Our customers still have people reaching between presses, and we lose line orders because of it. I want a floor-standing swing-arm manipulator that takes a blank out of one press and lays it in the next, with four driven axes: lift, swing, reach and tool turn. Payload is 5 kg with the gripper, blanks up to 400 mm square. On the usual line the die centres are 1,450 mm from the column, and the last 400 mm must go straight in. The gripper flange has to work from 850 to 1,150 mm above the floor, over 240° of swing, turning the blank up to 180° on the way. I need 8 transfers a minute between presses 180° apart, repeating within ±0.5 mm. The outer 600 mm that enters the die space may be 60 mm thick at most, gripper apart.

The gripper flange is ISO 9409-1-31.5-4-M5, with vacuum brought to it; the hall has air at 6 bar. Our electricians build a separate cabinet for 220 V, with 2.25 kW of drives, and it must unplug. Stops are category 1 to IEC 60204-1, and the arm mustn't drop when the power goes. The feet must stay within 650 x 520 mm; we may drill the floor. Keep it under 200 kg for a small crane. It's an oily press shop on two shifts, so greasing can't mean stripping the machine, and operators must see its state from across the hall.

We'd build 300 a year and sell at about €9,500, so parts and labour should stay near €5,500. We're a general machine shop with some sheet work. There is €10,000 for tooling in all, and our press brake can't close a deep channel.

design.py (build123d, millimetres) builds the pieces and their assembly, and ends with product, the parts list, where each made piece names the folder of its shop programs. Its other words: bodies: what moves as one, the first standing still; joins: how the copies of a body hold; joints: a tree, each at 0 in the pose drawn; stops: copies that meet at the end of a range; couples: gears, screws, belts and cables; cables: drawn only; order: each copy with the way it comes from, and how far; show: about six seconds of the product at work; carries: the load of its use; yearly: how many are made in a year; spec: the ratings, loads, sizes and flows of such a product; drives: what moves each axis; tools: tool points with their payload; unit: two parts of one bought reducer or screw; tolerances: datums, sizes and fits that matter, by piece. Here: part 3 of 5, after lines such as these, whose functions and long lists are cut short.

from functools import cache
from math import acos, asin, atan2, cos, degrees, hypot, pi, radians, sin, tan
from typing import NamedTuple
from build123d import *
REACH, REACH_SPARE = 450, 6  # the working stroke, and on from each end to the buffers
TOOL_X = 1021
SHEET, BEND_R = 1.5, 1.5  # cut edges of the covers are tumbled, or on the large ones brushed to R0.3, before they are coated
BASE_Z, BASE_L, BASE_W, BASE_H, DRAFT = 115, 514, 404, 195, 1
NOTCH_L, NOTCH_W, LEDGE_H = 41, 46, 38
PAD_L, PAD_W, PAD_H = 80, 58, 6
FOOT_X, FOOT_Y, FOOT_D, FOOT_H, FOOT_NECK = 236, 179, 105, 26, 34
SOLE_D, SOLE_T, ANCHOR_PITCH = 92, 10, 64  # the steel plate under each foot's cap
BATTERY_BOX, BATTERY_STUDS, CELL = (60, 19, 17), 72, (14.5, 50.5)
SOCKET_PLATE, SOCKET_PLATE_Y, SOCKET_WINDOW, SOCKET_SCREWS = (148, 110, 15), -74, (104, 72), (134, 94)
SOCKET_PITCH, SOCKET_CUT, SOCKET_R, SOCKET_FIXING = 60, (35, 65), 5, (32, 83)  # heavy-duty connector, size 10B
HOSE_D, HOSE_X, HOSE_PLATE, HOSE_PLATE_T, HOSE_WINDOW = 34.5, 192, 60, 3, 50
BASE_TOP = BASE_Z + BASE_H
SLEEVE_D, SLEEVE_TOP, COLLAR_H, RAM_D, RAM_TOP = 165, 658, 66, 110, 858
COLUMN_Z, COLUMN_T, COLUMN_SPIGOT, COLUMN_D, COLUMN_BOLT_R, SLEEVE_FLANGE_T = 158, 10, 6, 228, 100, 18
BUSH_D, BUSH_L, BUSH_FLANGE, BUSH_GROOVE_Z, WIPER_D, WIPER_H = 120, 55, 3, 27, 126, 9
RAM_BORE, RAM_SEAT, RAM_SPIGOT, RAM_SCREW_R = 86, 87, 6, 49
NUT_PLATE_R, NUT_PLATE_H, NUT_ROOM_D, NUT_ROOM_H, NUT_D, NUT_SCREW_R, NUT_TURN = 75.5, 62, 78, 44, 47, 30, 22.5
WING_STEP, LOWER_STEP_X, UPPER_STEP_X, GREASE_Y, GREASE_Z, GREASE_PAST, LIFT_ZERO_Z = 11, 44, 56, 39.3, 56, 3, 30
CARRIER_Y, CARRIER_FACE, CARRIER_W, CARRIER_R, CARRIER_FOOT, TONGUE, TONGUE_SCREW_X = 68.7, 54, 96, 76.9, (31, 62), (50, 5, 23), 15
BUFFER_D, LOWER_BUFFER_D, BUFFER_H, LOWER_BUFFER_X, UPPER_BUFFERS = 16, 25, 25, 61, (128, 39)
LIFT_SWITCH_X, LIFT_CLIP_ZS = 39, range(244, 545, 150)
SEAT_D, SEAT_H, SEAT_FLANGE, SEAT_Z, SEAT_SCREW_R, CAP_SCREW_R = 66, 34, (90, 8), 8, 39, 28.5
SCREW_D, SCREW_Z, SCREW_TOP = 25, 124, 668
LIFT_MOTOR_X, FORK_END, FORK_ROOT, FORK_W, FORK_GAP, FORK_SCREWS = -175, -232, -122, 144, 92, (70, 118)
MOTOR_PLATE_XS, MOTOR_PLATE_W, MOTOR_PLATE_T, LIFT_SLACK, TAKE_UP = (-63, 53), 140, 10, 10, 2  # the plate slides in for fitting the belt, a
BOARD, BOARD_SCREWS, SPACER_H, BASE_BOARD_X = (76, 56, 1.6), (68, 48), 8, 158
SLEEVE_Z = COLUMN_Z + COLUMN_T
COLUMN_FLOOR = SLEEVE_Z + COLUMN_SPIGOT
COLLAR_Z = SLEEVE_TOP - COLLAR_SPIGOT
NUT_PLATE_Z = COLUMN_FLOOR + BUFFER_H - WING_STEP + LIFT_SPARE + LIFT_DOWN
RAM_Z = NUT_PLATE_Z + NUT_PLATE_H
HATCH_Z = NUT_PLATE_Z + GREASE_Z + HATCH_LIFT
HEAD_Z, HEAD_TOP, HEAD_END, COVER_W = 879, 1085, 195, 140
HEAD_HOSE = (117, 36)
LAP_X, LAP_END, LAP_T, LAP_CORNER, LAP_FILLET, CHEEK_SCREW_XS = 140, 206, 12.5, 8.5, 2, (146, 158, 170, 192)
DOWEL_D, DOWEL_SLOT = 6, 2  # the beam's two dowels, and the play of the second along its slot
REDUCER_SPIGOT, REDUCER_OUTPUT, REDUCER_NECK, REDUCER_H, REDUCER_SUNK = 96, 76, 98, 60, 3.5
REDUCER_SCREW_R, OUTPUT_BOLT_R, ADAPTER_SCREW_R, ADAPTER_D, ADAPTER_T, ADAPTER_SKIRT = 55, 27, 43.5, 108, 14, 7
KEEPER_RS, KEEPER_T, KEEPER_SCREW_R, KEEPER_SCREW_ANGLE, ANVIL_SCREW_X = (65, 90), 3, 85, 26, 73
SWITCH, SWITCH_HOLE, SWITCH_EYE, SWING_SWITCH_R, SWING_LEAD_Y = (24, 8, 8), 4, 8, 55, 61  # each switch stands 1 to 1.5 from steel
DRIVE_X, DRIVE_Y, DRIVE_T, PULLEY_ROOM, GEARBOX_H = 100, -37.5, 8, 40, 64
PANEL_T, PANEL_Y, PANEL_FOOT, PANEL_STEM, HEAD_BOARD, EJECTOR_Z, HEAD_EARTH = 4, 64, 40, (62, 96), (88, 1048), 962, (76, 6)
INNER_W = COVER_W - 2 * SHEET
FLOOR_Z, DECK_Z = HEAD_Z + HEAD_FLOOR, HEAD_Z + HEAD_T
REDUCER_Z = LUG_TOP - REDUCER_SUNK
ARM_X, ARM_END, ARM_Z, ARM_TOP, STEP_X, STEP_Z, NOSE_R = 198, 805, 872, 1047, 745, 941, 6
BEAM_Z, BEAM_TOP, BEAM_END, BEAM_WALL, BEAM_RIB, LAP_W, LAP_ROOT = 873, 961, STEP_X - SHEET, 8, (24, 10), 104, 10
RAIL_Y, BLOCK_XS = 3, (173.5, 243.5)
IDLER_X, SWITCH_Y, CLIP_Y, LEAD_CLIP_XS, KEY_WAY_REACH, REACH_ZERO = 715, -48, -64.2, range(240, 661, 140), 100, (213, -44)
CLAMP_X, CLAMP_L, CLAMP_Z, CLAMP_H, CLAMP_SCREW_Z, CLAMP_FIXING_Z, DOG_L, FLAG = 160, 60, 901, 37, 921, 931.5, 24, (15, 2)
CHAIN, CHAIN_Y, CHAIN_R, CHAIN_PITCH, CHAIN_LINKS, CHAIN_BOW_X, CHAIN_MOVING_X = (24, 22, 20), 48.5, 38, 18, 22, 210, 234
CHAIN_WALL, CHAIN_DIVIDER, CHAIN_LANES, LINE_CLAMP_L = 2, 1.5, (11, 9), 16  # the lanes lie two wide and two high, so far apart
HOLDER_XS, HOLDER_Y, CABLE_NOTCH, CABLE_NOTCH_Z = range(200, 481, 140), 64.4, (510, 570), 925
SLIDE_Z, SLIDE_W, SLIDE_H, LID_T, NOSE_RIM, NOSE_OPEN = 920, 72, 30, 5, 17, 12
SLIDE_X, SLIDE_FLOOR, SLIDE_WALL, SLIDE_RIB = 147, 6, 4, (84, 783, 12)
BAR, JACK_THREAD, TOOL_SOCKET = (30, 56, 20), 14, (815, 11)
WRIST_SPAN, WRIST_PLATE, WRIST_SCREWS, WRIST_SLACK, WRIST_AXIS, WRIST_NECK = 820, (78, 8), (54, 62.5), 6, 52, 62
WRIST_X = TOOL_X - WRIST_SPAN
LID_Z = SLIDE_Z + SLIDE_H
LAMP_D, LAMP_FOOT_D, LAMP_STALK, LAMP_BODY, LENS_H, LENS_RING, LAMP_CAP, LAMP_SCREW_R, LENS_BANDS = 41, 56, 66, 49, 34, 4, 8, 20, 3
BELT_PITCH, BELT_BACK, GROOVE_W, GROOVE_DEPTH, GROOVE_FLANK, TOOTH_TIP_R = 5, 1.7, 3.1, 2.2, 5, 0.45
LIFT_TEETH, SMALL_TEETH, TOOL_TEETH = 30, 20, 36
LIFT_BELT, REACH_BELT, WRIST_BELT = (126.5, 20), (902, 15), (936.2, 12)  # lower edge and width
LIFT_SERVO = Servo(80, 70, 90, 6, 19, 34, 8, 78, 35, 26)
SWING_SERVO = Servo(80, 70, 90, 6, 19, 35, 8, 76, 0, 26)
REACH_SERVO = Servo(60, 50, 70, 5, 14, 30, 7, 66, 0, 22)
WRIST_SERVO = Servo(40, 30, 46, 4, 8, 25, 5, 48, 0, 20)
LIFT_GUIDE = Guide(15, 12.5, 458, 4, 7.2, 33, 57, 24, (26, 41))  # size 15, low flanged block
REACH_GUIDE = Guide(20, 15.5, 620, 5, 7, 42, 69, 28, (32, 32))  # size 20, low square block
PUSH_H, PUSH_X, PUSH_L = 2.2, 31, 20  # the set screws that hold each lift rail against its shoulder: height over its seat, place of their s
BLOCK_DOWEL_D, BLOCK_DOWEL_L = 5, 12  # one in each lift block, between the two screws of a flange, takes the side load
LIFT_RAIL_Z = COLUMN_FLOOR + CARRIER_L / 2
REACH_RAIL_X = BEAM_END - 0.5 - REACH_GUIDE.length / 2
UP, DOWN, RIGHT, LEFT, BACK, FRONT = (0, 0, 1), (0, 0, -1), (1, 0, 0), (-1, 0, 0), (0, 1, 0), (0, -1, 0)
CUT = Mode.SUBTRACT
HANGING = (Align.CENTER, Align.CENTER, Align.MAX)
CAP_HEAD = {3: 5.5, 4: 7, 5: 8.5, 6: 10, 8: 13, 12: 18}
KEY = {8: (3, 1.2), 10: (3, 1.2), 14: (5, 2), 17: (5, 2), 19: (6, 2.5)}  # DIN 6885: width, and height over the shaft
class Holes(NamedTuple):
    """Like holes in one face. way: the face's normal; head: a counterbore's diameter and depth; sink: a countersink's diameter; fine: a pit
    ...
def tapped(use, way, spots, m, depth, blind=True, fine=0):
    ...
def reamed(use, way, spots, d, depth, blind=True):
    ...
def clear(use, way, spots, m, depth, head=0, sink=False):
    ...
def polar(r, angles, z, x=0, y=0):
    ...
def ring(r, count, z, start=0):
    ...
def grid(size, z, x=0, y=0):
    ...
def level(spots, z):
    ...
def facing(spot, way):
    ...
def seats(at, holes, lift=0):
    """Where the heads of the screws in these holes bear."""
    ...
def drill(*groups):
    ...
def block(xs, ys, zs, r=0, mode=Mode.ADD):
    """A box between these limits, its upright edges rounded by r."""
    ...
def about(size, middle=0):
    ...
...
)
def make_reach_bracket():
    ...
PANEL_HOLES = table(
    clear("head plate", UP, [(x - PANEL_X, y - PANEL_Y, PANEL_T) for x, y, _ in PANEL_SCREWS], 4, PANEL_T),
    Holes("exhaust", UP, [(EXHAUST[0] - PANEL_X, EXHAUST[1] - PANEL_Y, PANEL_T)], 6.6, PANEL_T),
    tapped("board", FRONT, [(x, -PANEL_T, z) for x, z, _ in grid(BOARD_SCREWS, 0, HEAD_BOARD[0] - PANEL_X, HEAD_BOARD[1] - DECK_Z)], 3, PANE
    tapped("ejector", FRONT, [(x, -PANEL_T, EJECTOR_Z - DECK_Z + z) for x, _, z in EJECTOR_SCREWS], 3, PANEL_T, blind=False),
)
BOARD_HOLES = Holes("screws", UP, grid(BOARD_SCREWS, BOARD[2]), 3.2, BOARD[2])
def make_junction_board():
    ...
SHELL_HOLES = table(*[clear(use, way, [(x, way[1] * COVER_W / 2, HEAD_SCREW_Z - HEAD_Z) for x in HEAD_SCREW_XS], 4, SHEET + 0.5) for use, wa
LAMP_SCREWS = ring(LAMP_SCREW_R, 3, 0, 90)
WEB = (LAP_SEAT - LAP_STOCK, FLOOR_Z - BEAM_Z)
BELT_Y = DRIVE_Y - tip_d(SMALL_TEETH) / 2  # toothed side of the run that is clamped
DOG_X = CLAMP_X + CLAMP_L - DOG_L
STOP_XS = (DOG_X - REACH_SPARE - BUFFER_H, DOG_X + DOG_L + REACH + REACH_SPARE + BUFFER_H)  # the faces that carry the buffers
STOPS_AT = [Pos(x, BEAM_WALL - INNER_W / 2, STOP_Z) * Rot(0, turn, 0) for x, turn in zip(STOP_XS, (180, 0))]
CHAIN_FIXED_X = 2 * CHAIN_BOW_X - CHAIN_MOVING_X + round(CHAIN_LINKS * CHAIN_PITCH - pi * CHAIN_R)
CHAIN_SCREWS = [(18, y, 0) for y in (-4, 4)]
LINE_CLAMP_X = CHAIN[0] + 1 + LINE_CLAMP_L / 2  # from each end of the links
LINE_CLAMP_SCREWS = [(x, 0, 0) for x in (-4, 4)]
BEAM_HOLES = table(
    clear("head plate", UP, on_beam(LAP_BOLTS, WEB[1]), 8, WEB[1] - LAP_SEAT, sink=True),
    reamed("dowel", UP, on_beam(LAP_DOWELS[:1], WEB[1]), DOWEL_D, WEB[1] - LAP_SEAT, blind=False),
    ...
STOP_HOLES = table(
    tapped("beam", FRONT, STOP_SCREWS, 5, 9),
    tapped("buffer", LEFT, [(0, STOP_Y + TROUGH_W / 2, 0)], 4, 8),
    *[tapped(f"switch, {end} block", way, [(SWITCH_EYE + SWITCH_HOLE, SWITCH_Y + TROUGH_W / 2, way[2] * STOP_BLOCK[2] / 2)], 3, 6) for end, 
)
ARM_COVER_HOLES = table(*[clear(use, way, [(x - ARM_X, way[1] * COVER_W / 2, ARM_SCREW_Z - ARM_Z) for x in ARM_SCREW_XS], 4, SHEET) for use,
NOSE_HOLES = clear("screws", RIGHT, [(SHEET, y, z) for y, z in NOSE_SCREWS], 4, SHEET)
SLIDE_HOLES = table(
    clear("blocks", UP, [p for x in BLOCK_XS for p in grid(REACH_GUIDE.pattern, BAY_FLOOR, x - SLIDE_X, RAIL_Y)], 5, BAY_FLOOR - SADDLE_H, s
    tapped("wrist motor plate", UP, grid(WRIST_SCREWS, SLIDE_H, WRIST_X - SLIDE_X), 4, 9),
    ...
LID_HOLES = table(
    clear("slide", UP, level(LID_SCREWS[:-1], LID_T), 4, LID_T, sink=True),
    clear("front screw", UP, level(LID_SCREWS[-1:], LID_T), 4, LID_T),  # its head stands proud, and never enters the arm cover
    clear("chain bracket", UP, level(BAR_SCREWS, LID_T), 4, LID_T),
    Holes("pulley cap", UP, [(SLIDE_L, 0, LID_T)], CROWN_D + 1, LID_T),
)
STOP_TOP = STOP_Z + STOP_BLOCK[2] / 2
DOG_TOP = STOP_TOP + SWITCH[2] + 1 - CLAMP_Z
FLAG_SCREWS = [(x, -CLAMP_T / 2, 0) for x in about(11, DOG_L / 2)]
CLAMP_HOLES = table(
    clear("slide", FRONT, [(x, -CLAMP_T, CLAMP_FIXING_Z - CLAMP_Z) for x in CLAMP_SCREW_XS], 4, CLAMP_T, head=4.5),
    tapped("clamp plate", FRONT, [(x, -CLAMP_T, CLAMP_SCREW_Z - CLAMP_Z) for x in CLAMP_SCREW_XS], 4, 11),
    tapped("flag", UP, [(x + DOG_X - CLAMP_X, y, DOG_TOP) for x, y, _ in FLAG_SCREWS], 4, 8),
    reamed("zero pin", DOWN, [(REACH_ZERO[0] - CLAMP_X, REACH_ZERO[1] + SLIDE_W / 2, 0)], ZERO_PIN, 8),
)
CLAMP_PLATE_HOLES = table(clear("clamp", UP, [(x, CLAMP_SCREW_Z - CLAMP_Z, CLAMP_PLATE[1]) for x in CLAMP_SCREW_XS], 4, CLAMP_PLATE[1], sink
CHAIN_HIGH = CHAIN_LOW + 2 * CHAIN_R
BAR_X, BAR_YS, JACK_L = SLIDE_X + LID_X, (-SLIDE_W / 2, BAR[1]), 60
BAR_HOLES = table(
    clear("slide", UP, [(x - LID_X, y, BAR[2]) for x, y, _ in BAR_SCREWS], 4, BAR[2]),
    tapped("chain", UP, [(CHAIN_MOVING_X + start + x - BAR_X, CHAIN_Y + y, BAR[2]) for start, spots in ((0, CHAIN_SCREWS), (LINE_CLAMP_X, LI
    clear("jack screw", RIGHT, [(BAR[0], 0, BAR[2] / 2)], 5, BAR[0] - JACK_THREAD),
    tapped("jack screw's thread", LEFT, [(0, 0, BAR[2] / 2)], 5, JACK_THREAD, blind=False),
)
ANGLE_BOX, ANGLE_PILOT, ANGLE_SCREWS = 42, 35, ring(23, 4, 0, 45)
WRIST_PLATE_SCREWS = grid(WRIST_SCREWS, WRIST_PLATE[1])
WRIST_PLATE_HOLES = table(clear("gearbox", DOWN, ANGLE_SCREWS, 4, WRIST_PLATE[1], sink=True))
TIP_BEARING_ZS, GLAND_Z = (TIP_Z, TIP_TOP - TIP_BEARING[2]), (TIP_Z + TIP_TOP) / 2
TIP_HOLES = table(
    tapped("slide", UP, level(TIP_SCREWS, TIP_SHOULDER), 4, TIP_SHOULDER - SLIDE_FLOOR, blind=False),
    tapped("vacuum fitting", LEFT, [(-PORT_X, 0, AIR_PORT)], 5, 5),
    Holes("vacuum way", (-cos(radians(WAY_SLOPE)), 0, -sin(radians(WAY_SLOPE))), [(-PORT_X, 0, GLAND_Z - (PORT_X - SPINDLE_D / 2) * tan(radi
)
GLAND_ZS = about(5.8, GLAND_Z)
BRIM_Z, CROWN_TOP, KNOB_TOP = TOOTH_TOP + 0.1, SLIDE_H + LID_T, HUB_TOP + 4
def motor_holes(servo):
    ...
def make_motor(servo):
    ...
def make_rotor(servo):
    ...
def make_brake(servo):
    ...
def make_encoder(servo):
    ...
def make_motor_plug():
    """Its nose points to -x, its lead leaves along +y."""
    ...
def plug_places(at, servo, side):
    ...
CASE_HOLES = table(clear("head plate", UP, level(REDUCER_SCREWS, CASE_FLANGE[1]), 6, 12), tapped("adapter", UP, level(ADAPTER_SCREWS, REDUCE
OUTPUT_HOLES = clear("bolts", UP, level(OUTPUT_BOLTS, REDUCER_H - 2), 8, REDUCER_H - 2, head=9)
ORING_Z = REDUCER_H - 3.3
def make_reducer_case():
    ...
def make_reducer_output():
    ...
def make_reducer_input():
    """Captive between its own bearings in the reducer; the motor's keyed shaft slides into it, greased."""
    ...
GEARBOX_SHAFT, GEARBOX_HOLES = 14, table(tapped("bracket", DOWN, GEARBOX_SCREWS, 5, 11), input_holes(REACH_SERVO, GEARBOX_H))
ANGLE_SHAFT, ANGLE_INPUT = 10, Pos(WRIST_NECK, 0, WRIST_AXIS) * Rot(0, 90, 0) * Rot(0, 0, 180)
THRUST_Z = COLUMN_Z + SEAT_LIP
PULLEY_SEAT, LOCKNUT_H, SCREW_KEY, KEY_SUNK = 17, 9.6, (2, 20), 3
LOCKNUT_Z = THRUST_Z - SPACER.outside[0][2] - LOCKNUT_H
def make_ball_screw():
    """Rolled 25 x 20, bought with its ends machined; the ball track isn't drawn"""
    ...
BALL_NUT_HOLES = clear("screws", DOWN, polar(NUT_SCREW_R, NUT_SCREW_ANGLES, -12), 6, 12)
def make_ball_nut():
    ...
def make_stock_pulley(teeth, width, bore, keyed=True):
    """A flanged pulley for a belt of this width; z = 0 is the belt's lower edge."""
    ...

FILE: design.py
def belt_loop(r0, r1, span):
    lean = acos((r0 - r1) / span)
    u, v = cos(lean), sin(lean)
    with BuildSketch() as loop:
        with BuildLine():
            ThreePointArc((r0 * u, r0 * v), (-r0, 0), (r0 * u, -r0 * v))
            Line((r0 * u, -r0 * v), (span + r1 * u, -r1 * v))
            ThreePointArc((span + r1 * u, -r1 * v), (span + r1, 0), (span + r1 * u, r1 * v))
            Line((span + r1 * u, r1 * v), (r0 * u, r0 * v))
        make_face()
    return loop.sketch


def make_belt(teeth0, teeth1, span, width):
    r0, r1 = tip_d(teeth0) / 2, tip_d(teeth1) / 2
    with BuildPart() as belt:
        extrude(belt_loop(r0 + BELT_BACK, r1 + BELT_BACK, span), width)
        extrude(belt_loop(r0, r1, span), width, mode=CUT)
    return belt.part


def rail_section(guide, play=0):
    half, top = guide.width / 2 + play, guide.height + play
    side = [(half, 0), (half, top - 7), (half - 1.5, top - 5.5), (half - 1.5, top - 4), (half, top - 2.5 - 2 * play), (half, top)]
    return outline(side + [(-y, z) for y, z in reversed(side)], Plane.YZ)


def rail_holes(guide):
    return clear("screws", UP, [(x, 0, guide.height) for x in rail_stations(guide)], guide.screw, guide.height, head=guide.height - guide.screw_seat)


def make_rail(guide):
    with BuildPart() as rail:
        extrude(rail_section(guide), guide.length / 2, both=True)
        drill(rail_holes(guide))
    return rail.part


BLOCK_FLANGE = 6.5
LIFT_BLOCK_HOLES = clear("screws", DOWN, grid(LIFT_GUIDE.pattern, LIFT_GUIDE.block_top - BLOCK_FLANGE), 4, BLOCK_FLANGE)
LIFT_BLOCK_DOWEL = reamed("dowel", UP, [(0, BLOCK_DOWEL_X, LIFT_GUIDE.block_top)], BLOCK_DOWEL_D, BLOCK_FLANGE, blind=False)
REACH_BLOCK_HOLES = tapped("screws", UP, grid(REACH_GUIDE.pattern, REACH_GUIDE.block_top), 5, 8)


def make_block(guide, holes):
    with BuildPart() as carriage:
        block(about(guide.block_l), about(guide.block_w - 1), (guide.height / 2.6, guide.block_top - 0.5))
        block(about(guide.block_l - 18), about(guide.block_w), (guide.height / 2.6, guide.block_top))
        if holes.way == DOWN:
            block(about(guide.block_l - 18), about(52), (guide.block_top - BLOCK_FLANGE, guide.block_top))
            port = [(GREASE_Z - NUT_PLATE_H / 2, 0, guide.block_top)]  # the grease port in its end cap, with its seal
            disc(6, (guide.block_top - 1, guide.block_top), port)
            drill(Holes("grease", UP, port, 2.5, guide.block_top - guide.height), LIFT_BLOCK_DOWEL)
        extrude(rail_section(guide, 0.02), guide.block_l, both=True, mode=CUT)
        drill(holes)
    return carriage.part


def make_race(bearing, inner):
    bore, outside, width, split = bearing
    with BuildPart() as race:
        turn(Round([(split, 0, width)], [(bore, 0, width)], edge=0.3) if inner else Round([(outside, 0, width)], [(split + 0.1, 0, width)], edge=0.3))
    return race.part


def make_ring(outside, bore, height):
    with BuildPart() as piece:
        disc(outside, (0, height))
        disc(bore, (0, height), mode=CUT)
    return piece.part


def make_lip_seal(shaft, outside, height):
    with BuildPart() as seal:
        r, big = shaft / 2, outside / 2
        spun([(r + 1, 0), (big, 0), (big, height), (r + 3.5, height), (r + 3, height - 2.5), (r + 0.6, height), (r - 0.1, height - 0.6), (r + 1, height - 3.5)])
    return seal.part


def make_o_ring(bore, cord):
    with BuildPart() as o_ring:
        Torus((bore + cord) / 2, cord / 2)
    return o_ring.part


def make_locknut():
    with BuildPart() as nut:
        turn(Round([(27, 0, 3.5), (32, 3.5, LOCKNUT_H)], [(THRUST[0], 0, LOCKNUT_H)]))
        with PolarLocations(16, 4):
            Box(4, 4, 2 * LOCKNUT_H, mode=CUT)
    return nut.part


def make_circlip(outside, bore, thickness):
    with BuildPart() as clip:
        add(make_ring(outside, bore, thickness))
        block((0, outside), about(outside / 7), (0, thickness), mode=CUT)
    return clip.part


def make_key(length):
    width, over = KEY[PULLEY_SEAT]
    with BuildPart() as key:
        with BuildSketch(Plane.YZ):
            with Locations((0, length / 2)):
                SlotOverall(length, width, rotation=90)
        extrude(amount=KEY_SUNK + over)
    return key.part

def make_buffer(d, m):
    with BuildPart() as buffer:
        turn(Round([(m, -1.5 * m, 0), (d, 0, BUFFER_H)]))
    return buffer.part


SWITCH_SCREW = clear("screw", UP, [(SWITCH_HOLE, 0, SWITCH[2])], 3, SWITCH[2], head=3.1)


def make_switch():
    """Its lead leaves along +x; it senses upward, SWITCH_EYE from its middle toward -x."""
    with BuildPart() as switch:
        block(about(SWITCH[0]), about(SWITCH[1]), (0, SWITCH[2]), 1)
        drill(SWITCH_SCREW)
    return switch.part


CLIP_EYE, CLIP_SCREW = (0, 6, 2.75), clear("screw", UP, [(0, 0, 1.5)], 3, 1.5)


def make_lead_clip():
    """The lead runs along x."""
    with BuildPart() as clip:
        block(about(7), (-3.5, CLIP_EYE[1]), (0, CLIP_SCREW.depth))
        with Locations(facing(CLIP_EYE, RIGHT)):
            Cylinder(CLIP_EYE[2] - 0.05, 7)
            Cylinder(1.5, 7, mode=CUT)
        drill(CLIP_SCREW)
    return clip.part


HOLDER_LOOP_X, HOLDER_FLOOR = 7, 4.5


def make_cable_holder():
    """The tube and three leads lie one over another in its loop, along x."""
    with BuildPart() as holder:
        block((-3.5, HOLDER_LOOP_X), about(8), (0, CLIP_SCREW.depth))
        block(about(4, HOLDER_LOOP_X), about(8), (0, HOLDER_FLOOR + 20.5))
        block(about(4, HOLDER_LOOP_X), about(6.2), (HOLDER_FLOOR, HOLDER_FLOOR + 19.5), mode=CUT)
        drill(CLIP_SCREW)
    return holder.part


EJECTOR_HOLES = clear("screws", FRONT, [(x, -EJECTOR[1], z) for x, _, z in EJECTOR_SCREWS], 3, EJECTOR[1])


def make_ejector():
    with BuildPart() as unit:
        block(about(EJECTOR[0]), (-EJECTOR[1], 0), about(EJECTOR[2]), 2)
        with Locations(*[facing(EJECTOR_PORTS[port], way) for port, way in (("supply", UP), ("exhaust", DOWN), ("vacuum", RIGHT))]):
            Cylinder(5.5, 8, align=HANGING)
        with Locations(facing((0, -EJECTOR[1] - 3, 0), FRONT)):  # the filter's cap
            Cylinder(9, 4, align=HANGING)
        drill(EJECTOR_HOLES)
    return unit.part


BARB_L = 11


def make_barb():
    with BuildPart() as barb:
        turn(Round([(5, -4, 0), (4, 0, BARB_L - 3), (4.8, BARB_L - 3, BARB_L)], edge=0.3))
        hexagon(7, (0, 3))
        disc(2.5, (-4, BARB_L), mode=CUT)
    return barb.part


def make_tool_socket():
    with BuildPart() as socket:
        disc(8, (-SLIDE_WALL - 1, 0))
        hexagon(9, (0, 2))
        disc(5.5, (-3, 2), mode=CUT)
    return socket.part


def make_fitting(m, thread_l, across, length):
    """A push-in fitting for 6 mm tube."""
    with BuildPart() as fitting:
        disc(m, (-thread_l, 0))
        hexagon(across, (0, 5))
        disc(across, (5, length))
        disc(6, (-thread_l, length), mode=CUT)
    return fitting.part


def make_grease_nipple():
    with BuildPart() as nipple:
        disc(6, (-5, 0))
        hexagon(7, (0, 3))
        with Locations((0, 0, 3)):
            Cone(1, 3, 2, align=HANGING, mode=CUT)
    return nipple.part


CHAIN_END_HOLES = clear("screws", UP, level(CHAIN_SCREWS, CHAIN_WALL), 3, CHAIN_WALL, sink=True)


def chain_end(x=0):
    """An end bracket from x on, open above for its screws."""
    length, width, height = CHAIN
    block((x, x + length), about(width), (0, height))
    block((x, x + length), about(width - 2.4), (CHAIN_WALL, height), mode=CUT)
    drill(CHAIN_END_HOLES._replace(spots=[(x + u, v, z) for u, v, z in CHAIN_END_HOLES.spots]))


def make_chain_end():
    with BuildPart() as end:
        chain_end()
    return end.part


def chain_band(height, lower, upper):
    """The chain from the side, about the middle of its bow: a half ring and two straight runs of these lengths."""
    with BuildSketch(Plane.XZ) as band:
        with Locations((0, CHAIN_R + CHAIN[2] / 2)):
            Circle(CHAIN_R + height / 2)
            Circle(CHAIN_R - height / 2, mode=CUT)
            Rectangle(2 * CHAIN_R, 3 * CHAIN_R, align=(Align.MIN, Align.CENTER), mode=CUT)
            for z, length in ((-CHAIN_R, lower), (CHAIN_R, upper)):
                with Locations((0, z)):
                    Rectangle(length, height, align=(Align.MIN, Align.CENTER))
    return band.sketch


def make_drag_chain():
    """The links with their fixed end, as they lie with the slide in; a divider and a shelf give each line a room of 8.25 x 7.25 to itself."""
    _, width, height = CHAIN
    lower, upper, inside = CHAIN_FIXED_X - CHAIN_BOW_X, CHAIN_MOVING_X - CHAIN_BOW_X, width - 2 * CHAIN_WALL
    links = []
    for k in range(CHAIN_LINKS - 1):
        run = (k + 0.5) * CHAIN_PITCH - lower
        bow = min(max(run, 0), pi * CHAIN_R)
        links.append(Pos(0, 0, CHAIN_R + height / 2) * Rot(0, degrees(bow / CHAIN_R), 0) * Pos(bow - run, 0, -CHAIN_R))
    last = upper - REACH_SPARE - 0.5
    with BuildPart() as chain:
        extrude(chain_band(height, lower, last), width / 2, both=True)
        extrude(chain_band(height - 5, 0.5, upper + 4), width / 2 - 1.25, both=True)  # the last link's cheeks, which enter the moving end
        extrude(chain_band(height - 2 * CHAIN_WALL, lower, upper + 4), inside / 2, both=True, mode=CUT)
        extrude(chain_band(height, lower, last), CHAIN_DIVIDER / 2, both=True)
        extrude(chain_band(CHAIN_DIVIDER, lower, last), inside / 2, both=True)
        with Locations(*links):
            Box(CHAIN_PITCH / 2, inside, 1.5 * height, mode=CUT)
        chain_end(lower)
    return chain.part


LINE_CLAMP_HOLES = clear("screws", UP, level(LINE_CLAMP_SCREWS, CHAIN[2]), 3, CHAIN[2], sink=True)
LINES = {"power": (5, -1, -1), "encoder": (5, 1, -1), "vacuum": (6, -1, 1), "sensor": (3, 1, 1)}  # in the chain: diameter, side, and 1 in the inner layer of the bow


def make_line_clamp(way):
    """Stacked jaws with rubber liners, which two screws draw shut on the four lines; way is 1 where the bow's inner layer is on top. Drawn as one block"""
    _, width, height = CHAIN
    with BuildPart() as clamp:
        block(about(LINE_CLAMP_L), about(width), (0, height), 2)
        for d, side, inward in LINES.values():
            drill(Holes("line", RIGHT, [(LINE_CLAMP_L / 2, side * CHAIN_LANES[0] / 2, (height + way * inward * CHAIN_LANES[1]) / 2)], d, LINE_CLAMP_L))
        drill(LINE_CLAMP_HOLES)
    return clamp.part


BATTERY_HOLES = clear("studs", UP, level(BATTERY_STUD_HOLES.spots, 2), 3, 2)
CELL_Z, BATTERY_LEAD = 2 + CELL[0] / 2, (BATTERY_BOX[0] / 2, 0, 13)


def make_battery_box():
    """Open above; its contacts are the ends of the cell's bed."""
    length, width, height = BATTERY_BOX
    with BuildPart() as box:
        block(about(length), about(width), (0, height), 2)
        block(about(BATTERY_STUDS + 10), about(12), (0, BATTERY_HOLES.depth), 3)
        with Locations(facing((0, 0, CELL_Z), RIGHT)):
            Cylinder(CELL[0] / 2, CELL[1], mode=CUT)
        block(about(CELL[1]), about(CELL[0]), (CELL_Z, height), mode=CUT)
        block(about(20), about(width), (CELL_Z - 2, height), mode=CUT)  # for the fingers
        drill(BATTERY_HOLES)
    return box.part


def make_cell():
    d, length = CELL
    with BuildPart() as cell:
        turn(Round([(d, 0, length - 1.5), (4.5, length - 1.5, length)]))
    return cell.part


def make_spacer():
    with BuildPart() as spacer:
        hexagon(5.5, (0, SPACER_H))
        disc(3, (-5, 0))
        disc(3, (1.5, SPACER_H), mode=CUT)
    return spacer.part


LUG = (10, 0, 9)  # mouth of its barrel


def make_earth_lug():
    with BuildPart() as lug:
        disc(10, (0, 1))
        block((0, 10), about(5), (0, 1))
        disc(5, (0, LUG[2]), [LUG])
        disc(5.3, (0, 1), mode=CUT)
    return lug.part


# ================================================================ bought: outside
# The robot runs only bolted to the floor: a fast swing at full reach lifts a foot by up to 600 N. That goes from the stud through the steel sole,
# which is one piece with it, into two countersunk M10 floor anchors. The black pad is a cap, and slides up the stud while they are set.
def make_foot_pad():
    with BuildPart() as pad:
        spun([(SOLE_D / 2 + 0.1, 0), (FOOT_D / 2, 0, 4), (FOOT_D / 2, 15, 7), (30, FOOT_H - 3, 20), (FOOT_NECK / 2, FOOT_H - 2), (FOOT_NECK / 2, SOLE_T), (SOLE_D / 2 + 0.1, SOLE_T)])
    return pad.part


STUD_TOP = BASE_Z + LEDGE_H - 3
ANCHOR_HOLES = clear("floor anchors", UP, ring(ANCHOR_PITCH / 2, 2, SOLE_T), 10, SOLE_T, sink=True)


def make_foot_stud():
    neck = FOOT_NECK / 2 - 0.1
    with BuildPart() as stud:
        spun([(0, 0), (SOLE_D / 2, 0), (SOLE_D / 2, SOLE_T), (neck, SOLE_T), (neck, FOOT_H - 2), (16, FOOT_H + 1), (10, FOOT_H + 5), (8, FOOT_H + 5), (8, STUD_TOP - 1), (7, STUD_TOP), (0, STUD_TOP)])
        hexagon(19, (FOOT_H + 3, FOOT_H + 14))
        drill(ANCHOR_HOLES)
    return stud.part


FITTING_L = 36


def make_conduit_fitting():
    with BuildPart() as fitting:
        turn(Round([(36, -12, 0), (42, 0, 6), (40, 6, FITTING_L - 12), (42, FITTING_L - 12, FITTING_L)], [(30, -12, 8), (HOSE_D + 0.3, 8, FITTING_L)], edge=0.8))
    return fitting.part


GROMMET_END, LANE_R, LANES = -20, 10, {0: 5, 45: 5, 90: 6, 135: 5, 180: 7, 225: 5, 270: 6, 315: 5}  # cables round the one in the middle: angle and diameter


def make_cable_grommet():  # squeezed in the fitting, it grips each cable
    zs = (GROMMET_END, 4)
    with BuildPart() as grommet:
        turn(Round([(34, zs[0], -12), (30.4, -12, zs[1])]))
        disc(7, zs, mode=CUT)
        for angle, d in LANES.items():
            disc(d, zs, polar(LANE_R, [angle], 0), CUT)
    return grommet.part


SOCKET_H = 16
SOCKET_HOLES = clear("screws", UP, grid(SOCKET_FIXING, 4), 4, 4)
PIVOT = (33, 11)


def make_socket_housing():
    with BuildPart() as housing:
        block(about(43), about(93), (0, 4), 4)
        block(about(43), about(74), (4, SOCKET_H), 4)
        block(about(SOCKET_CUT[0] - 1), about(SOCKET_CUT[1] - 1), (0, SOCKET_H), 5, CUT)
        for y in about(2 * PIVOT[0]):
            for x, way in ((25, RIGHT), (-25, LEFT)):
                with Locations(facing((x, y, PIVOT[1]), way)):
                    Cylinder(2, 5, align=HANGING)
        drill(SOCKET_HOLES)
    return housing.part


def make_socket_gasket():
    with BuildPart() as gasket:
        block(about(41), about(72), (0, 3), 4)
        block(about(SOCKET_CUT[0] - 1), about(SOCKET_CUT[1] - 1), (0, 3), 5, CUT)
    return gasket.part


def make_socket_insert(columns, rows):
    with BuildPart() as insert:
        block(about(SOCKET_CUT[0] - 1), about(SOCKET_CUT[1] - 1), (-SOCKET_PLATE[2], SOCKET_H + 8), 5)
        block(about(SOCKET_CUT[0] - 4), about(SOCKET_CUT[1] - 4), (SOCKET_H - 4, SOCKET_H + 8), 3.5, CUT)
        with Locations((0, 0, SOCKET_H + 6)), GridLocations(27 / columns, 56 / rows, columns, rows):  # pins: the live side is the cabinet's plug
            Cylinder(1.25 if columns < 4 else 0.8, 11, align=HANGING)
    return insert.part


def make_socket_lever():
    cheek = [(27, 6, 3), (52, 5), (58, 8), (55, 15), (53, 27, 8), (44, 34, 6), (35, 33), (35, 30), (44, 29, 3), (43, 22, 2), (27, 19, 4)]
    with BuildPart() as lever:
        for x in (22, -23.5):
            extrude(outline(cheek, Plane.YZ.offset(x)), 1.5)
        extrude(outline([(52, 5), (58, 8), (55, 15), (52, 14)], Plane.YZ), 22, both=True)
        with Locations(facing((25, *PIVOT), RIGHT)):
            Cylinder(2, 50, align=HANGING, mode=CUT)
    return lever.part


LAMP_HOLES = clear("screws", UP, level(LAMP_SCREWS, 8), 3, 8, head=3)


def make_lamp_stalk():
    with BuildPart() as stalk:
        spun([(4, 0), (LAMP_FOOT_D / 2, 0), (LAMP_FOOT_D / 2, 8, 4), (15, 8), (8.5, 14, 5), (8.5, LAMP_STALK), (4, LAMP_STALK)])
        with Locations(facing((14, 0, 40), RIGHT)):  # the folding knuckle
            Cylinder(14, 28, align=HANGING)
        with Locations((0, 0, 40)):
            Box(20, 18, 33)
        disc(8, (0, LAMP_STALK), mode=CUT)
        drill(LAMP_HOLES)
    return stalk.part


def make_lamp_drum(height, bands=1):
    with BuildPart() as drum:
        turn(Round([(LAMP_D, 0, height)], [(LAMP_D - 5, 0, height)], [(LAMP_D - 1, *about(1, k * height / bands)) for k in range(1, bands)], edge=0.3))
    return drum.part


def make_lamp_body():
    with BuildPart() as body:
        add(make_lamp_drum(LAMP_BODY))
        add(make_ring(LAMP_D - 2, 8, 3))
        disc(16, (3, LAMP_BODY + 3 * LENS_H))  # the LED column
    return body.part


def make_lamp_cap():
    with BuildPart() as cap:
        spun([(0, 0), (LAMP_D / 2, 0), (LAMP_D / 2, LAMP_CAP, 4), (0, LAMP_CAP)])
    return cap.part


# ================================================================ standard fasteners
@cache
def make_fastener(name):
    standard, size = name.split()
    d, length = ([float(n) for n in size.lstrip("M").split("x")] + [0])[:2]
    with BuildPart() as piece:
        socket = None
        if standard in ("ISO4762", "ISO7380", "ISO7045", "ISO10642", "ISO4026"):
            tip = [(0, -length), (d / 2 - 0.1 * d, -length), (d / 2, 0.1 * d - length)]
            head = {
                "ISO4762": [(d / 2, 0), (CAP_HEAD[d] / 2, 0), (CAP_HEAD[d] / 2, 0.9 * d), (CAP_HEAD[d] * 0.45, d), (0, d)],
                "ISO7380": [(d / 2, 0), (0.95 * d, 0), (0.95 * d, 0.08 * d), (0.75 * d, 0.36 * d), (0.39 * d, 0.55 * d), (0, 0.55 * d)],
                "ISO7045": [(d / 2, 0), (0.93 * d, 0), (0.93 * d, 0.36 * d), (0.53 * d, 0.8 * d), (0, 0.8 * d)],
                "ISO10642": [(d / 2, -0.62 * d), (1.12 * d, 0), (0, 0)],
                "ISO4026": [(d / 2, 0), (0, 0)],
            }[standard]
            spun(tip + head)
            socket = head[-1][1]
        elif standard == "ISO4017":
            turn(Round([(d, -length, 0.1 * d)], edge=0.1 * d))
            hexagon(1.6 * d, (0, 0.7 * d))
        elif standard == "STUD":
            disc(d, (0, length))
        elif standard == "ISO2338":
            turn(Round([(d, 0, length)], edge=0.1 * d))
        elif standard == "ISO7089":
            add(make_ring(*{4: (9, 4.3, 0.8), 6: (12, 6.4, 1.6), 8: (16, 8.4, 1.6)}[d]))
        else:
            across, height = {3: (5.5, 4), 16: (24, 8)}[d]
            hexagon(across, (0, height))
            disc(d, (0, height), mode=CUT)
        if socket is not None:
            with BuildSketch(Plane.XY.offset(socket)):
                RegularPolygon(d * (0.39 if standard == "ISO4762" else 0.28), 6, major_radius=False)
            extrude(amount=-0.42 * d, mode=CUT)
    return piece.part


def make_conduit_nut():
    with BuildPart() as nut:
        hexagon(41, (0, 6))
        disc(36, (0, 6), mode=CUT)
    return nut.part


# ================================================================ places
def up(z, x=0, y=0):
    return Pos(x, y, z)


FLIP, HALF_TURN, CORE = Rot(180, 0, 0), Rot(0, 0, 180), Rot(0, 0, -90)  # the cartridge stands with its nipples to the far side
BASE_AT, COLUMN_AT, COLLAR_AT, HEAD_AT = up(BASE_Z), up(COLUMN_Z), up(COLLAR_Z), up(HEAD_Z)
BELLY_AT, SIDE_COVER_AT, SOCKET_PLATE_AT = up(BASE_Z + PAD_H - SHEET), BASE_AT * Location(SIDE_PLANE), BASE_AT * Location(SOCKET_PLANE)
HOSE_PLATE_AT, BATTERY_AT = up(BASE_TOP, HOSE_X), SIDE_COVER_AT * FLIP
SOCKETS_AT = [SOCKET_PLATE_AT * up(SOCKET_PLATE[2], x) for x in SOCKET_XS]
MOTOR_PLATE_AT = up(COLUMN_Z - MOTOR_PLATE_T, LIFT_MOTOR_X)
LIFT_MOTOR_AT = up(COLUMN_Z, LIFT_MOTOR_X) * HALF_TURN
SLEEVE_AT, HATCH_AT, COLUMN_SIDES = up(SLEEVE_Z), up(HATCH_Z), (CORE, CORE * HALF_TURN)
CARRIERS_AT = [side * up(COLUMN_FLOOR, 0, CARRIER_Y) for side in COLUMN_SIDES]
UPRIGHT = Location(Plane((0, CARRIER_Y, 0), x_dir=UP, z_dir=FRONT))
LIFT_RAILS_AT = [side * up(LIFT_RAIL_Z) * UPRIGHT for side in COLUMN_SIDES]
LIFT_BLOCKS_AT = [side * up(NUT_PLATE_Z + NUT_PLATE_H / 2) * UPRIGHT for side in COLUMN_SIDES]
NUT_PLATE_AT, RAM_AT = CORE * up(NUT_PLATE_Z), CORE * up(RAM_Z)
BALL_NUT_AT = NUT_PLATE_AT * up(NUT_ROOM_H) * Rot(0, 0, NUT_TURN)
RAM_FLANGE_AT, REDUCER_AT, ADAPTER_AT = up(RAM_TOP), up(REDUCER_Z), up(REDUCER_Z + REDUCER_H)
SWING_MOTOR_AT = ADAPTER_AT * up(ADAPTER_T)
KEEPER_AT, DRIVE_AT = up(HEAD_Z - KEEPER_T), up(DECK_Z, DRIVE_X, DRIVE_Y)
GEARBOX_AT = DRIVE_AT * up(DRIVE_T)
REACH_MOTOR_AT = GEARBOX_AT * up(GEARBOX_H)
PANEL_AT = up(DECK_Z, PANEL_X, PANEL_Y)
EJECTOR_AT = up(EJECTOR_Z, PANEL_X, PANEL_Y - PANEL_T)
BOARDS_AT = [up(COLUMN_Z - SPACER_H, BASE_BOARD_X) * FLIP, up(HEAD_BOARD[1], HEAD_BOARD[0], PANEL_Y - PANEL_T - SPACER_H) * Rot(90, 0, 0)]
HEAD_TOP_AT, LAMP_AT = up(HEAD_TOP - SHEET), up(HEAD_TOP)
LENSES_AT = [LAMP_AT * up(LAMP_STALK + LAMP_BODY + k * (LENS_H + LENS_RING)) for k in range(3)]
BEAM_AT, ARM_COVER_AT, NOSE_AT = up(BEAM_Z, LAP_X), up(ARM_Z, ARM_X), up(BEAM_Z, BEAM_END)
REACH_RAIL_AT = up(FLOOR_Z, REACH_RAIL_X, RAIL_Y)
SLIDE_AT, LID_AT, TIP_AT = up(SLIDE_Z, SLIDE_X), up(LID_Z, SLIDE_X), up(SLIDE_Z, TOOL_X)
CLAMP_AT = up(CLAMP_Z, CLAMP_X, -SLIDE_W / 2)
CLAMP_PLATE_AT = up(CLAMP_Z, CLAMP_X, BELT_Y - BELT_BACK) * Rot(90, 0, 0)
FLAG_AT, BAR_AT = up(CLAMP_Z + DOG_TOP, DOG_X, -SLIDE_W / 2), up(LID_Z + LID_T, BAR_X)
CHAIN_ENDS_AT = [up(FLOOR_Z, CHAIN_FIXED_X, CHAIN_Y), up(CHAIN_HIGH - CHAIN[2] / 2, CHAIN_MOVING_X, CHAIN_Y)]
LINE_CLAMPS_AT = [at * up(0, LINE_CLAMP_X) for at in CHAIN_ENDS_AT]
HOLDERS_AT = [up(BEAM_TOP, x, HOLDER_Y) for x in HOLDER_XS]
BARB_AT, TOOL_SOCKET_AT = seats(TIP_AT, TIP_HOLES["vacuum fitting"])[0], seats(SLIDE_AT, SLIDE_HOLES["tool socket"])[0]
WRIST_PLATE_AT = up(LID_Z, WRIST_X)
ANGLE_AT = WRIST_PLATE_AT * up(WRIST_PLATE[1])
WRIST_MOTOR_AT = ANGLE_AT * ANGLE_INPUT
SCREW_PULLEY_AT, LIFT_PULLEY_AT = up(LIFT_BELT[0]), up(LIFT_BELT[0], LIFT_MOTOR_X) * HALF_TURN
REACH_PULLEY_AT, WRIST_PULLEY_AT = up(REACH_BELT[0], DRIVE_X, DRIVE_Y), up(WRIST_BELT[0], WRIST_X)
WING_FACE = CORE * Location(Plane((LIFT_SWITCH_X, CARRIER_FACE, 0), x_dir=DOWN, z_dir=FRONT))
CLIPS_AT = [up(z) * WING_FACE for z in LIFT_CLIP_ZS] + [up(BEAM_TOP, x, CLIP_Y) for x in LEAD_CLIP_XS]
SWITCHES_AT = [
    *[up(z) * WING_FACE for z in LIFT_SWITCH_ZS],
    *[up(HEAD_Z + SWING_SWITCH_Z, SWING_EYE_X, side * SWING_SWITCH_Y) * Rot(0, 0, side * 90) * FLIP for side in (1, -1)],
    *[up(STOP_TOP, x, SWITCH_Y) * Rot(0, 0, turn) * up(0, SWITCH_EYE) for x, turn in zip(STOP_XS, (180, 0))],
]
LUGS_AT = [up(SLEEVE_Z, BASE_BOARD_X), HEAD_AT * Pos(HEAD_HOLES["earth"].spots[0])]


def set_screw(at, bore, width, length):
    return [at * facing((bore / 2 + KEY[bore][1] + length, 0, width / 2), RIGHT)]


def each(places, holes):
    return [seat for at in places for seat in seats(at, holes)]


def around(at, groups, lift=0):
    return [seat for holes in groups for seat in seats(at, holes, lift)]


def sides(at, holes, *uses):
    return [seat for use in uses for seat in seats(at, holes[use])]


MOTOR_PLATE_SEATS = [MOTOR_PLATE_AT * facing(p, DOWN) for p in level(MOTOR_PLATE_SCREWS, 0)]
WRIST_PLATE_SEATS = [WRIST_PLATE_AT * Pos(p) for p in WRIST_PLATE_SCREWS]
TOOTHED_WASHER, SEALING_WASHER = (10, 5.3, 0.6), (9, 5.7, 1)
IDLER_SEAT = up(BEAM_Z + WEB[0], IDLER_X, DRIVE_Y) * FLIP

# name: standard size, places. Cap screws are of class 12.9; all that have no locknut or toothed washer are set with medium threadlocker.
FASTENERS = {
    "Foot nut": ("ISO4035 M16", seats(BASE_AT, BASE_HOLES["feet"])),
    "Belly screw": ("ISO7380 M5x10", seats(BELLY_AT, BELLY_HOLES)),
    "Side cover screw": ("ISO4762 M5x10", seats(SIDE_COVER_AT, SIDE_COVER_HOLES)),
    "Battery stud": ("STUD M3x10", [at * FLIP for at in seats(SIDE_COVER_AT, BATTERY_STUD_HOLES)]),
    "Battery nut": ("ISO10511 M3", seats(BATTERY_AT, BATTERY_HOLES)),
    "Socket plate screw": ("ISO4762 M5x20", seats(SOCKET_PLATE_AT, SOCKET_PLATE_HOLES["base"])),
    "Socket screw": ("ISO4762 M4x12", each(SOCKETS_AT, SOCKET_HOLES)),
    "Hose plate screw": ("ISO7380 M5x12", seats(HOSE_PLATE_AT, HOSE_PLATE_HOLES)),
    "Column bolt": ("ISO4762 M12x50", seats(COLUMN_AT, COLUMN_HOLES["column bolts"])),
    "Column dowel": ("ISO2338 8x40", [COLUMN_AT * Pos(COLUMN_DOWEL[0])]),
    "Seat screw": ("ISO4762 M6x16", seats(COLUMN_AT, COLUMN_HOLES["bearing seat"])),
    "Cap screw": ("ISO4762 M4x40", seats(COLUMN_AT, SEAT_HOLES["cap"])),
    "Carrier screw": ("ISO4762 M8x30", seats(COLUMN_AT, COLUMN_HOLES["rail carriers"])),
    "Tongue screw": ("ISO10642 M6x16", each(CARRIERS_AT, CARRIER_HOLES["collar"])),
    "Tongue dowel": ("ISO2338 8x12", [at * up(-12) for at in each(CARRIERS_AT, CARRIER_HOLES["dowel"])]),
    "Collar screw": ("ISO7380 M6x16", around(SLEEVE_AT, SLEEVE_COLLAR_HOLES)),
    "Hatch screw": ("ISO7380 M4x6", around(HATCH_AT, HATCH_COVER_HOLES)),
    "Tension screw": ("ISO10642 M5x35", seats(BASE_AT, BASE_HOLES["belt tension screw"])),
    "Clip screw": ("ISO7045 M3x6", each(CLIPS_AT + HOLDERS_AT, CLIP_SCREW)),
    "Lift rail screw": ("ISO4762 M4x14", each(LIFT_RAILS_AT, rail_holes(LIFT_GUIDE))),
    "Lift rail set screw": (f"ISO4026 M4x{PUSH_L}", [at * up(LIFT_GUIDE.width / 2 + PUSH_L - PUSH_X) for at in each(CARRIERS_AT, CARRIER_HOLES["set screws"])]),
    "Motor plate washer": ("ISO7089 M6", MOTOR_PLATE_SEATS),
    "Motor plate screw": ("ISO4762 M6x20", [at * up(1.6) for at in MOTOR_PLATE_SEATS]),
    "Lift motor screw": ("ISO4762 M6x16", seats(LIFT_MOTOR_AT, motor_holes(LIFT_SERVO))),
    "Lift pulley set screw": ("ISO4026 M4x8", set_screw(SCREW_PULLEY_AT, PULLEY_SEAT, LIFT_BELT[1], 8) + set_screw(LIFT_PULLEY_AT, LIFT_SERVO.shaft, LIFT_BELT[1], 8)),
    "Switch screw": ("ISO4762 M3x10", each(SWITCHES_AT, SWITCH_SCREW)),
    "Board screw": ("ISO7045 M3x6", each(BOARDS_AT, BOARD_HOLES)),
    "Earth screw": ("ISO4762 M5x8", [at * up(1 + TOOTHED_WASHER[2]) for at in LUGS_AT]),
    "Ball nut screw": ("ISO4762 M6x25", seats(BALL_NUT_AT, BALL_NUT_HOLES)),
    "Lift block screw": ("ISO4762 M4x12", each(LIFT_BLOCKS_AT, LIFT_BLOCK_HOLES)),
    "Lift block dowel": (f"ISO2338 {BLOCK_DOWEL_D}x{BLOCK_DOWEL_L}", [at * up(BLOCK_DOWEL_L / 2) * FLIP for at in each(LIFT_BLOCKS_AT, LIFT_BLOCK_DOWEL)]),
    "Ram foot screw": ("ISO4762 M6x45", seats(NUT_PLATE_AT, NUT_PLATE_HOLES["ram"])),
    "Ram dowel": ("ISO2338 6x16", [CORE * up(z - 8, RAM_SCREW_R) for z in (RAM_Z, RAM_TOP)]),

    "Ram flange screw": ("ISO4762 M6x20", seats(RAM_FLANGE_AT, RAM_FLANGE_HOLES["ram"])),
    "Output bolt": ("ISO4762 M8x65", seats(REDUCER_AT, OUTPUT_HOLES)),
    "Reducer screw": ("ISO4762 M6x20", seats(REDUCER_AT, CASE_HOLES["head plate"])),
    "Adapter screw": ("ISO4762 M5x20", seats(ADAPTER_AT, ADAPTER_HOLES["reducer"], SEALING_WASHER[2])),
    "Keeper screw": ("ISO7380 M4x10", seats(KEEPER_AT, KEEPER_HOLES)),
    "Swing motor screw": ("ISO4762 M6x16", seats(SWING_MOTOR_AT, motor_holes(SWING_SERVO))),
    "Reach bracket screw": ("ISO4762 M5x40", seats(HEAD_AT, HEAD_HOLES["reach bracket"])),
    "Reach gearbox screw": ("ISO4762 M5x12", seats(DRIVE_AT, DRIVE_HOLES["gearbox"])),
    "Reach motor screw": ("ISO4762 M5x16", seats(REACH_MOTOR_AT, motor_holes(REACH_SERVO))),
    "Reach pulley set screw": ("ISO4026 M4x4", set_screw(REACH_PULLEY_AT, GEARBOX_SHAFT, REACH_BELT[1], 4)),
    "Equipment bracket screw": ("ISO4762 M4x12", seats(PANEL_AT, PANEL_HOLES["head plate"])),
    "Ejector screw": ("ISO4762 M3x25", seats(EJECTOR_AT, EJECTOR_HOLES)),
    "Beam dowel": (f"ISO2338 {DOWEL_D}x20", [HEAD_AT * Pos(p) for p in LAP_DOWELS]),
    "Beam bolt": ("ISO10642 M8x20", seats(BEAM_AT, BEAM_HOLES["head plate"])),
    "Cheek screw": ("ISO4762 M4x45", seats(HEAD_AT, HEAD_HOLES["beam's walls"])),
    "Reach rail screw": ("ISO4762 M5x14", seats(REACH_RAIL_AT, rail_holes(REACH_GUIDE))),
    "Stop block screw": ("ISO10642 M5x16", seats(BEAM_AT, BEAM_HOLES["stop blocks"])),
    "Idler washer": ("ISO7089 M8", [IDLER_SEAT]),
    "Idler screw": ("ISO4762 M8x25", [IDLER_SEAT * up(1.6)]),
    "Chain screw": ("ISO10642 M3x6", each(CHAIN_ENDS_AT, CHAIN_END_HOLES)),
    "Line clamp screw": ("ISO10642 M3x25", each(LINE_CLAMPS_AT, LINE_CLAMP_HOLES)),
    "Nose screw": ("ISO7380 M4x10", seats(NOSE_AT, NOSE_HOLES)),
    "Head cover screw": ("ISO7380 M4x6", sides(HEAD_AT, SHELL_HOLES, "near side", "far side")),
    "Arm cover screw": ("ISO7380 M4x8", sides(ARM_COVER_AT, ARM_COVER_HOLES, "near side", "far side")),
    "Lamp screw": ("ISO7045 M3x12", seats(LAMP_AT, LAMP_HOLES)),
    "Lamp nut": ("ISO10511 M3", [HEAD_TOP_AT * facing(p, DOWN) for p in LAMP_SCREWS]),
    "Slide screw": ("ISO10642 M5x14", seats(SLIDE_AT, SLIDE_HOLES["blocks"])),
    "Belt clamp screw": ("ISO4762 M4x20", seats(CLAMP_AT, CLAMP_HOLES["slide"])),
    "Clamp plate screw": ("ISO10642 M4x14", seats(CLAMP_PLATE_AT, CLAMP_PLATE_HOLES["clamp"])),
    "Flag screw": ("ISO7380 M4x8", [FLAG_AT * Pos(p) for p in level(FLAG_SCREWS, FLAG[1])]),
    "Chain bracket screw": ("ISO4762 M4x35", seats(BAR_AT, BAR_HOLES["slide"])),
    "Jack screw": (f"ISO4017 M5x{JACK_L}", seats(BAR_AT, BAR_HOLES["jack screw"], WRIST_X + ANGLE_BOX / 2 + JACK_L - BAR_X - BAR[0])),
    "Lid screw": ("ISO10642 M4x12", seats(LID_AT, LID_HOLES["slide"])),
    "Lid front screw": ("ISO7045 M4x12", seats(LID_AT, LID_HOLES["front screw"])),
    "Tip screw": ("ISO10642 M4x14", seats(SLIDE_AT, SLIDE_HOLES["tip housing"])),
    "Wrist plate washer": ("ISO7089 M4", WRIST_PLATE_SEATS),
    "Wrist plate screw": ("ISO4762 M4x16", [at * up(0.8) for at in WRIST_PLATE_SEATS]),
    "Wrist gearbox screw": ("ISO10642 M4x16", seats(WRIST_PLATE_AT, WRIST_PLATE_HOLES["gearbox"])),
    "Wrist motor screw": ("ISO4762 M4x12", seats(WRIST_MOTOR_AT, motor_holes(WRIST_SERVO))),
    "Wrist pulley set screw": ("ISO4026 M4x6", set_screw(WRIST_PULLEY_AT, ANGLE_SHAFT, WRIST_BELT[1], 6)),
    "Spindle screw": ("ISO7380 M6x12", [TIP_AT * up(KNOB_TOP)]),
}

# pieces of which there are several copies
PLACES = {
    **{name: places for name, (_, places) in FASTENERS.items()},
    **dict.fromkeys(("Foot pad", "Foot stud"), [Pos(p) for p in BASE_HOLES["feet"].spots]),
    "Socket housing": SOCKETS_AT,
    "Socket gasket": [at * up(SOCKET_H) for at in SOCKETS_AT],
    "Socket lever": [at * side for at in SOCKETS_AT for side in (Location(), HALF_TURN)],
    **dict.fromkeys(("Conduit fitting", "Cable grommet"), [HOSE_PLATE_AT * up(HOSE_PLATE_T), up(HEAD_Z, *HEAD_HOSE) * FLIP]),
    "Grease nipple": seats(COLLAR_AT, COLLAR_NIPPLE_HOLE) + seats(NUT_PLATE_AT, NUT_PLATE_HOLES["grease nipples"]),
    "Rail carrier": CARRIERS_AT,
    "Lift rail": LIFT_RAILS_AT,
    "Lift block": LIFT_BLOCKS_AT,
    **dict.fromkeys(("Thrust inner ring", "Thrust outer ring"), [up(THRUST_Z + k * THRUST[2]) for k in range(2)]),
    "Buffer": seats(NUT_PLATE_AT, NUT_PLATE_HOLES["upper buffers"]) + each(STOPS_AT, STOP_HOLES["buffer"]),
    "Lower buffer": seats(NUT_PLATE_AT, NUT_PLATE_HOLES["lower buffers"]),
    "Swing buffer": [HEAD_AT, up(FLOOR_Z) * FLIP],
    "Cheek shim": [up(DECK_Z, LAP_X, y) for y in about(INNER_W - BEAM_WALL)],
    "Stop block": STOPS_AT,
    "Proximity switch": SWITCHES_AT,
    "Junction board": BOARDS_AT,
    "Board spacer": [at * Pos(x, y, -SPACER_H) for at in BOARDS_AT for x, y, _ in BOARD_HOLES.spots],
    "Earth lug": LUGS_AT,
    "Earth washer": [at * up(1) for at in LUGS_AT],
    "Lead clip": CLIPS_AT,
    "Sealing washer": seats(ADAPTER_AT, ADAPTER_HOLES["reducer"]),
    "Motor plug": plug_places(LIFT_MOTOR_AT, LIFT_SERVO, 1) + plug_places(SWING_MOTOR_AT, SWING_SERVO, 1) + plug_places(REACH_MOTOR_AT, REACH_SERVO, 1) + plug_places(WRIST_MOTOR_AT, WRIST_SERVO, -1),
    "Lamp ring": [at * up(LENS_H) for at in LENSES_AT[:2]],
    "Reach block": [up(FLOOR_Z, x, RAIL_Y) for x in BLOCK_XS],
    "Cable holder": HOLDERS_AT,
    **dict.fromkeys(("Tip inner ring", "Tip outer ring"), [TIP_AT * up(z) for z in TIP_BEARING_ZS]),
    "Spindle O-ring": [TIP_AT * up(z) for z in GLAND_ZS],
}


def copies(name, piece=None):
    piece = piece or make_fastener(FASTENERS[name][0])
    return [place * piece for place in PLACES[name]]


def encoder_place(at, servo):
    return at * up(servo.stator + servo.brake)


if __name__ == "__main__":
    assembly = Compound(children=[
        BASE_AT * make_base(),  # Base-1
        *copies("Foot pad", make_foot_pad()),  # Foot pad
        *copies("Foot stud", make_foot_stud()),  # Foot stud
        BELLY_AT * make_belly_cover(),  # Belly cover-1
        SIDE_COVER_AT * make_side_cover(),  # Side cover-1
        BATTERY_AT * make_battery_box(),  # Battery box-1
        BATTERY_AT * facing((-CELL[1] / 2, 0, CELL_Z), RIGHT) * make_cell(),  # Encoder cell-1
        SOCKET_PLATE_AT * make_socket_plate(),  # Socket plate-1
        *copies("Socket housing", make_socket_housing()),  # Socket housing
        *copies("Socket gasket", make_socket_gasket()),  # Socket gasket
        *copies("Socket lever", make_socket_lever()),  # Socket lever
        SOCKETS_AT[0] * make_socket_insert(3, 6),  # Power insert-1
        SOCKETS_AT[1] * make_socket_insert(6, 7),  # Signal insert-1
        seats(BASE_AT, BASE_HOLES["air inlet"])[0] * make_fitting(14, 16, 17, 16),  # Air inlet-1
        HOSE_PLATE_AT * make_hose_plate(),  # Hose plate-1
        *copies("Conduit fitting", make_conduit_fitting()),  # Conduit fitting
        *copies("Cable grommet", make_cable_grommet()),  # Cable grommet
        HOSE_PLATE_AT * FLIP * make_conduit_nut(),  # Conduit nut-1
        SLEEVE_AT * make_sleeve(),  # Sleeve-1
        SLEEVE_AT * make_sleeve_flange(),  # Sleeve flange-1
        HATCH_AT * make_hatch_cover(),  # Hatch cover-1
        COLLAR_AT * make_collar(),  # Collar-1
        COLLAR_AT * up(BUSH_TOP) * FLIP * make_guide_bush(),  # Guide bush-1
        COLLAR_AT * up(BUSH_TOP) * make_lip_seal(RAM_D, WIPER_D, WIPER_H),  # Wiper-1
        *copies("Grease nipple", make_grease_nipple()),  # Grease nipple
        COLUMN_AT * make_column_plate(),  # Column plate-1
        COLUMN_AT * make_bearing_seat(),  # Bearing seat-1
        COLUMN_AT * up(SEAT_H) * make_bearing_cap(),  # Bearing cap-1
        *copies("Thrust inner ring", make_race(THRUST, True)),  # Thrust inner ring
        *copies("Thrust outer ring", make_race(THRUST, False)),  # Thrust outer ring
        up(SCREW_Z) * make_ball_screw(),  # Ball screw-1
        up(LOCKNUT_Z + LOCKNUT_H) * make_screw_spacer(),  # Screw spacer-1
        up(SCREW_Z + SCREW_KEY[0], PULLEY_SEAT / 2 - KEY_SUNK) * make_key(SCREW_KEY[1]),  # Screw key-1
        up(LOCKNUT_Z) * make_locknut(),  # Locknut-1
        SCREW_PULLEY_AT * make_stock_pulley(LIFT_TEETH, LIFT_BELT[1], PULLEY_SEAT),  # Screw pulley-1
        up(SCREW_TOP) * make_race(TOP_BEARING, True),  # Steady inner ring-1
        up(SCREW_TOP) * make_race(TOP_BEARING, False),  # Steady outer ring-1
        up(SCREW_TOP) * make_screw_steady(),  # Screw steady-1
        up(SCREW_TOP + TOP_BEARING[2]) * make_circlip(21, 16.2, 1),  # Circlip-1
        up(SCREW_TOP - BORE_CLIP[1]) * make_circlip(BORE_CLIP[0], 30.5, BORE_CLIP[1]),  # Steady circlip-1
        *copies("Rail carrier", make_rail_carrier()),  # Rail carrier
        *copies("Lift rail", make_rail(LIFT_GUIDE)),  # Lift rail
        *copies("Buffer", make_buffer(BUFFER_D, 4)),  # Buffer
        *copies("Lower buffer", make_buffer(LOWER_BUFFER_D, 6)),  # Lower buffer
        *copies("Proximity switch", make_switch()),  # Proximity switch
        *copies("Lead clip", make_lead_clip()),  # Lead clip
        MOTOR_PLATE_AT * make_lift_motor_plate(),  # Lift motor plate-1
        LIFT_MOTOR_AT * make_motor(LIFT_SERVO),  # Lift motor-1
        LIFT_MOTOR_AT * make_rotor(LIFT_SERVO),  # Lift rotor-1
        LIFT_MOTOR_AT * up(LIFT_SERVO.stator) * make_brake(LIFT_SERVO),  # Lift brake-1
        encoder_place(LIFT_MOTOR_AT, LIFT_SERVO) * make_encoder(LIFT_SERVO),  # Lift encoder-1
        LIFT_PULLEY_AT * make_stock_pulley(LIFT_TEETH, LIFT_BELT[1], LIFT_SERVO.shaft),  # Lift motor pulley-1
        up(LIFT_BELT[0], LIFT_MOTOR_X) * make_belt(LIFT_TEETH, LIFT_TEETH, -LIFT_MOTOR_X, LIFT_BELT[1]),  # Lift belt-1
        *copies("Motor plug", make_motor_plug()),  # Motor plug
        *copies("Junction board", make_junction_board()),  # Junction board
        *copies("Board spacer", make_spacer()),  # Board spacer
        *copies("Earth lug", make_earth_lug()),  # Earth lug
        *copies("Earth washer", make_ring(*TOOTHED_WASHER)),  # Earth washer
        BALL_NUT_AT * make_ball_nut(),  # Ball nut-1
        NUT_PLATE_AT * make_nut_plate(),  # Nut plate-1
        *copies("Lift block", make_block(LIFT_GUIDE, LIFT_BLOCK_HOLES)),  # Lift block
        RAM_AT * make_ram(),  # Ram-1
        RAM_FLANGE_AT * make_ram_flange(),  # Ram flange-1
        REDUCER_AT * make_reducer_output(),  # Reducer output-1
        REDUCER_AT * make_reducer_case(),  # Reducer case-1
        REDUCER_AT * make_reducer_input(),  # Reducer input-1
        REDUCER_AT * up(ORING_Z) * make_o_ring(95, 2),  # Reducer O-ring-1
        HEAD_AT * make_head_plate(),  # Head plate-1
        *copies("Swing buffer", make_swing_buffer()),  # Swing buffer
        KEEPER_AT * make_buffer_keeper(),  # Buffer keeper-1
        ADAPTER_AT * make_swing_adapter(),  # Swing adapter-1
        *copies("Sealing washer", make_ring(*SEALING_WASHER)),  # Sealing washer
        SWING_MOTOR_AT * make_motor(SWING_SERVO),  # Swing motor-1
        SWING_MOTOR_AT * make_rotor(SWING_SERVO),  # Swing rotor-1
        encoder_place(SWING_MOTOR_AT, SWING_SERVO) * make_encoder(SWING_SERVO),  # Swing encoder-1
        DRIVE_AT * make_reach_bracket(),  # Reach bracket-1
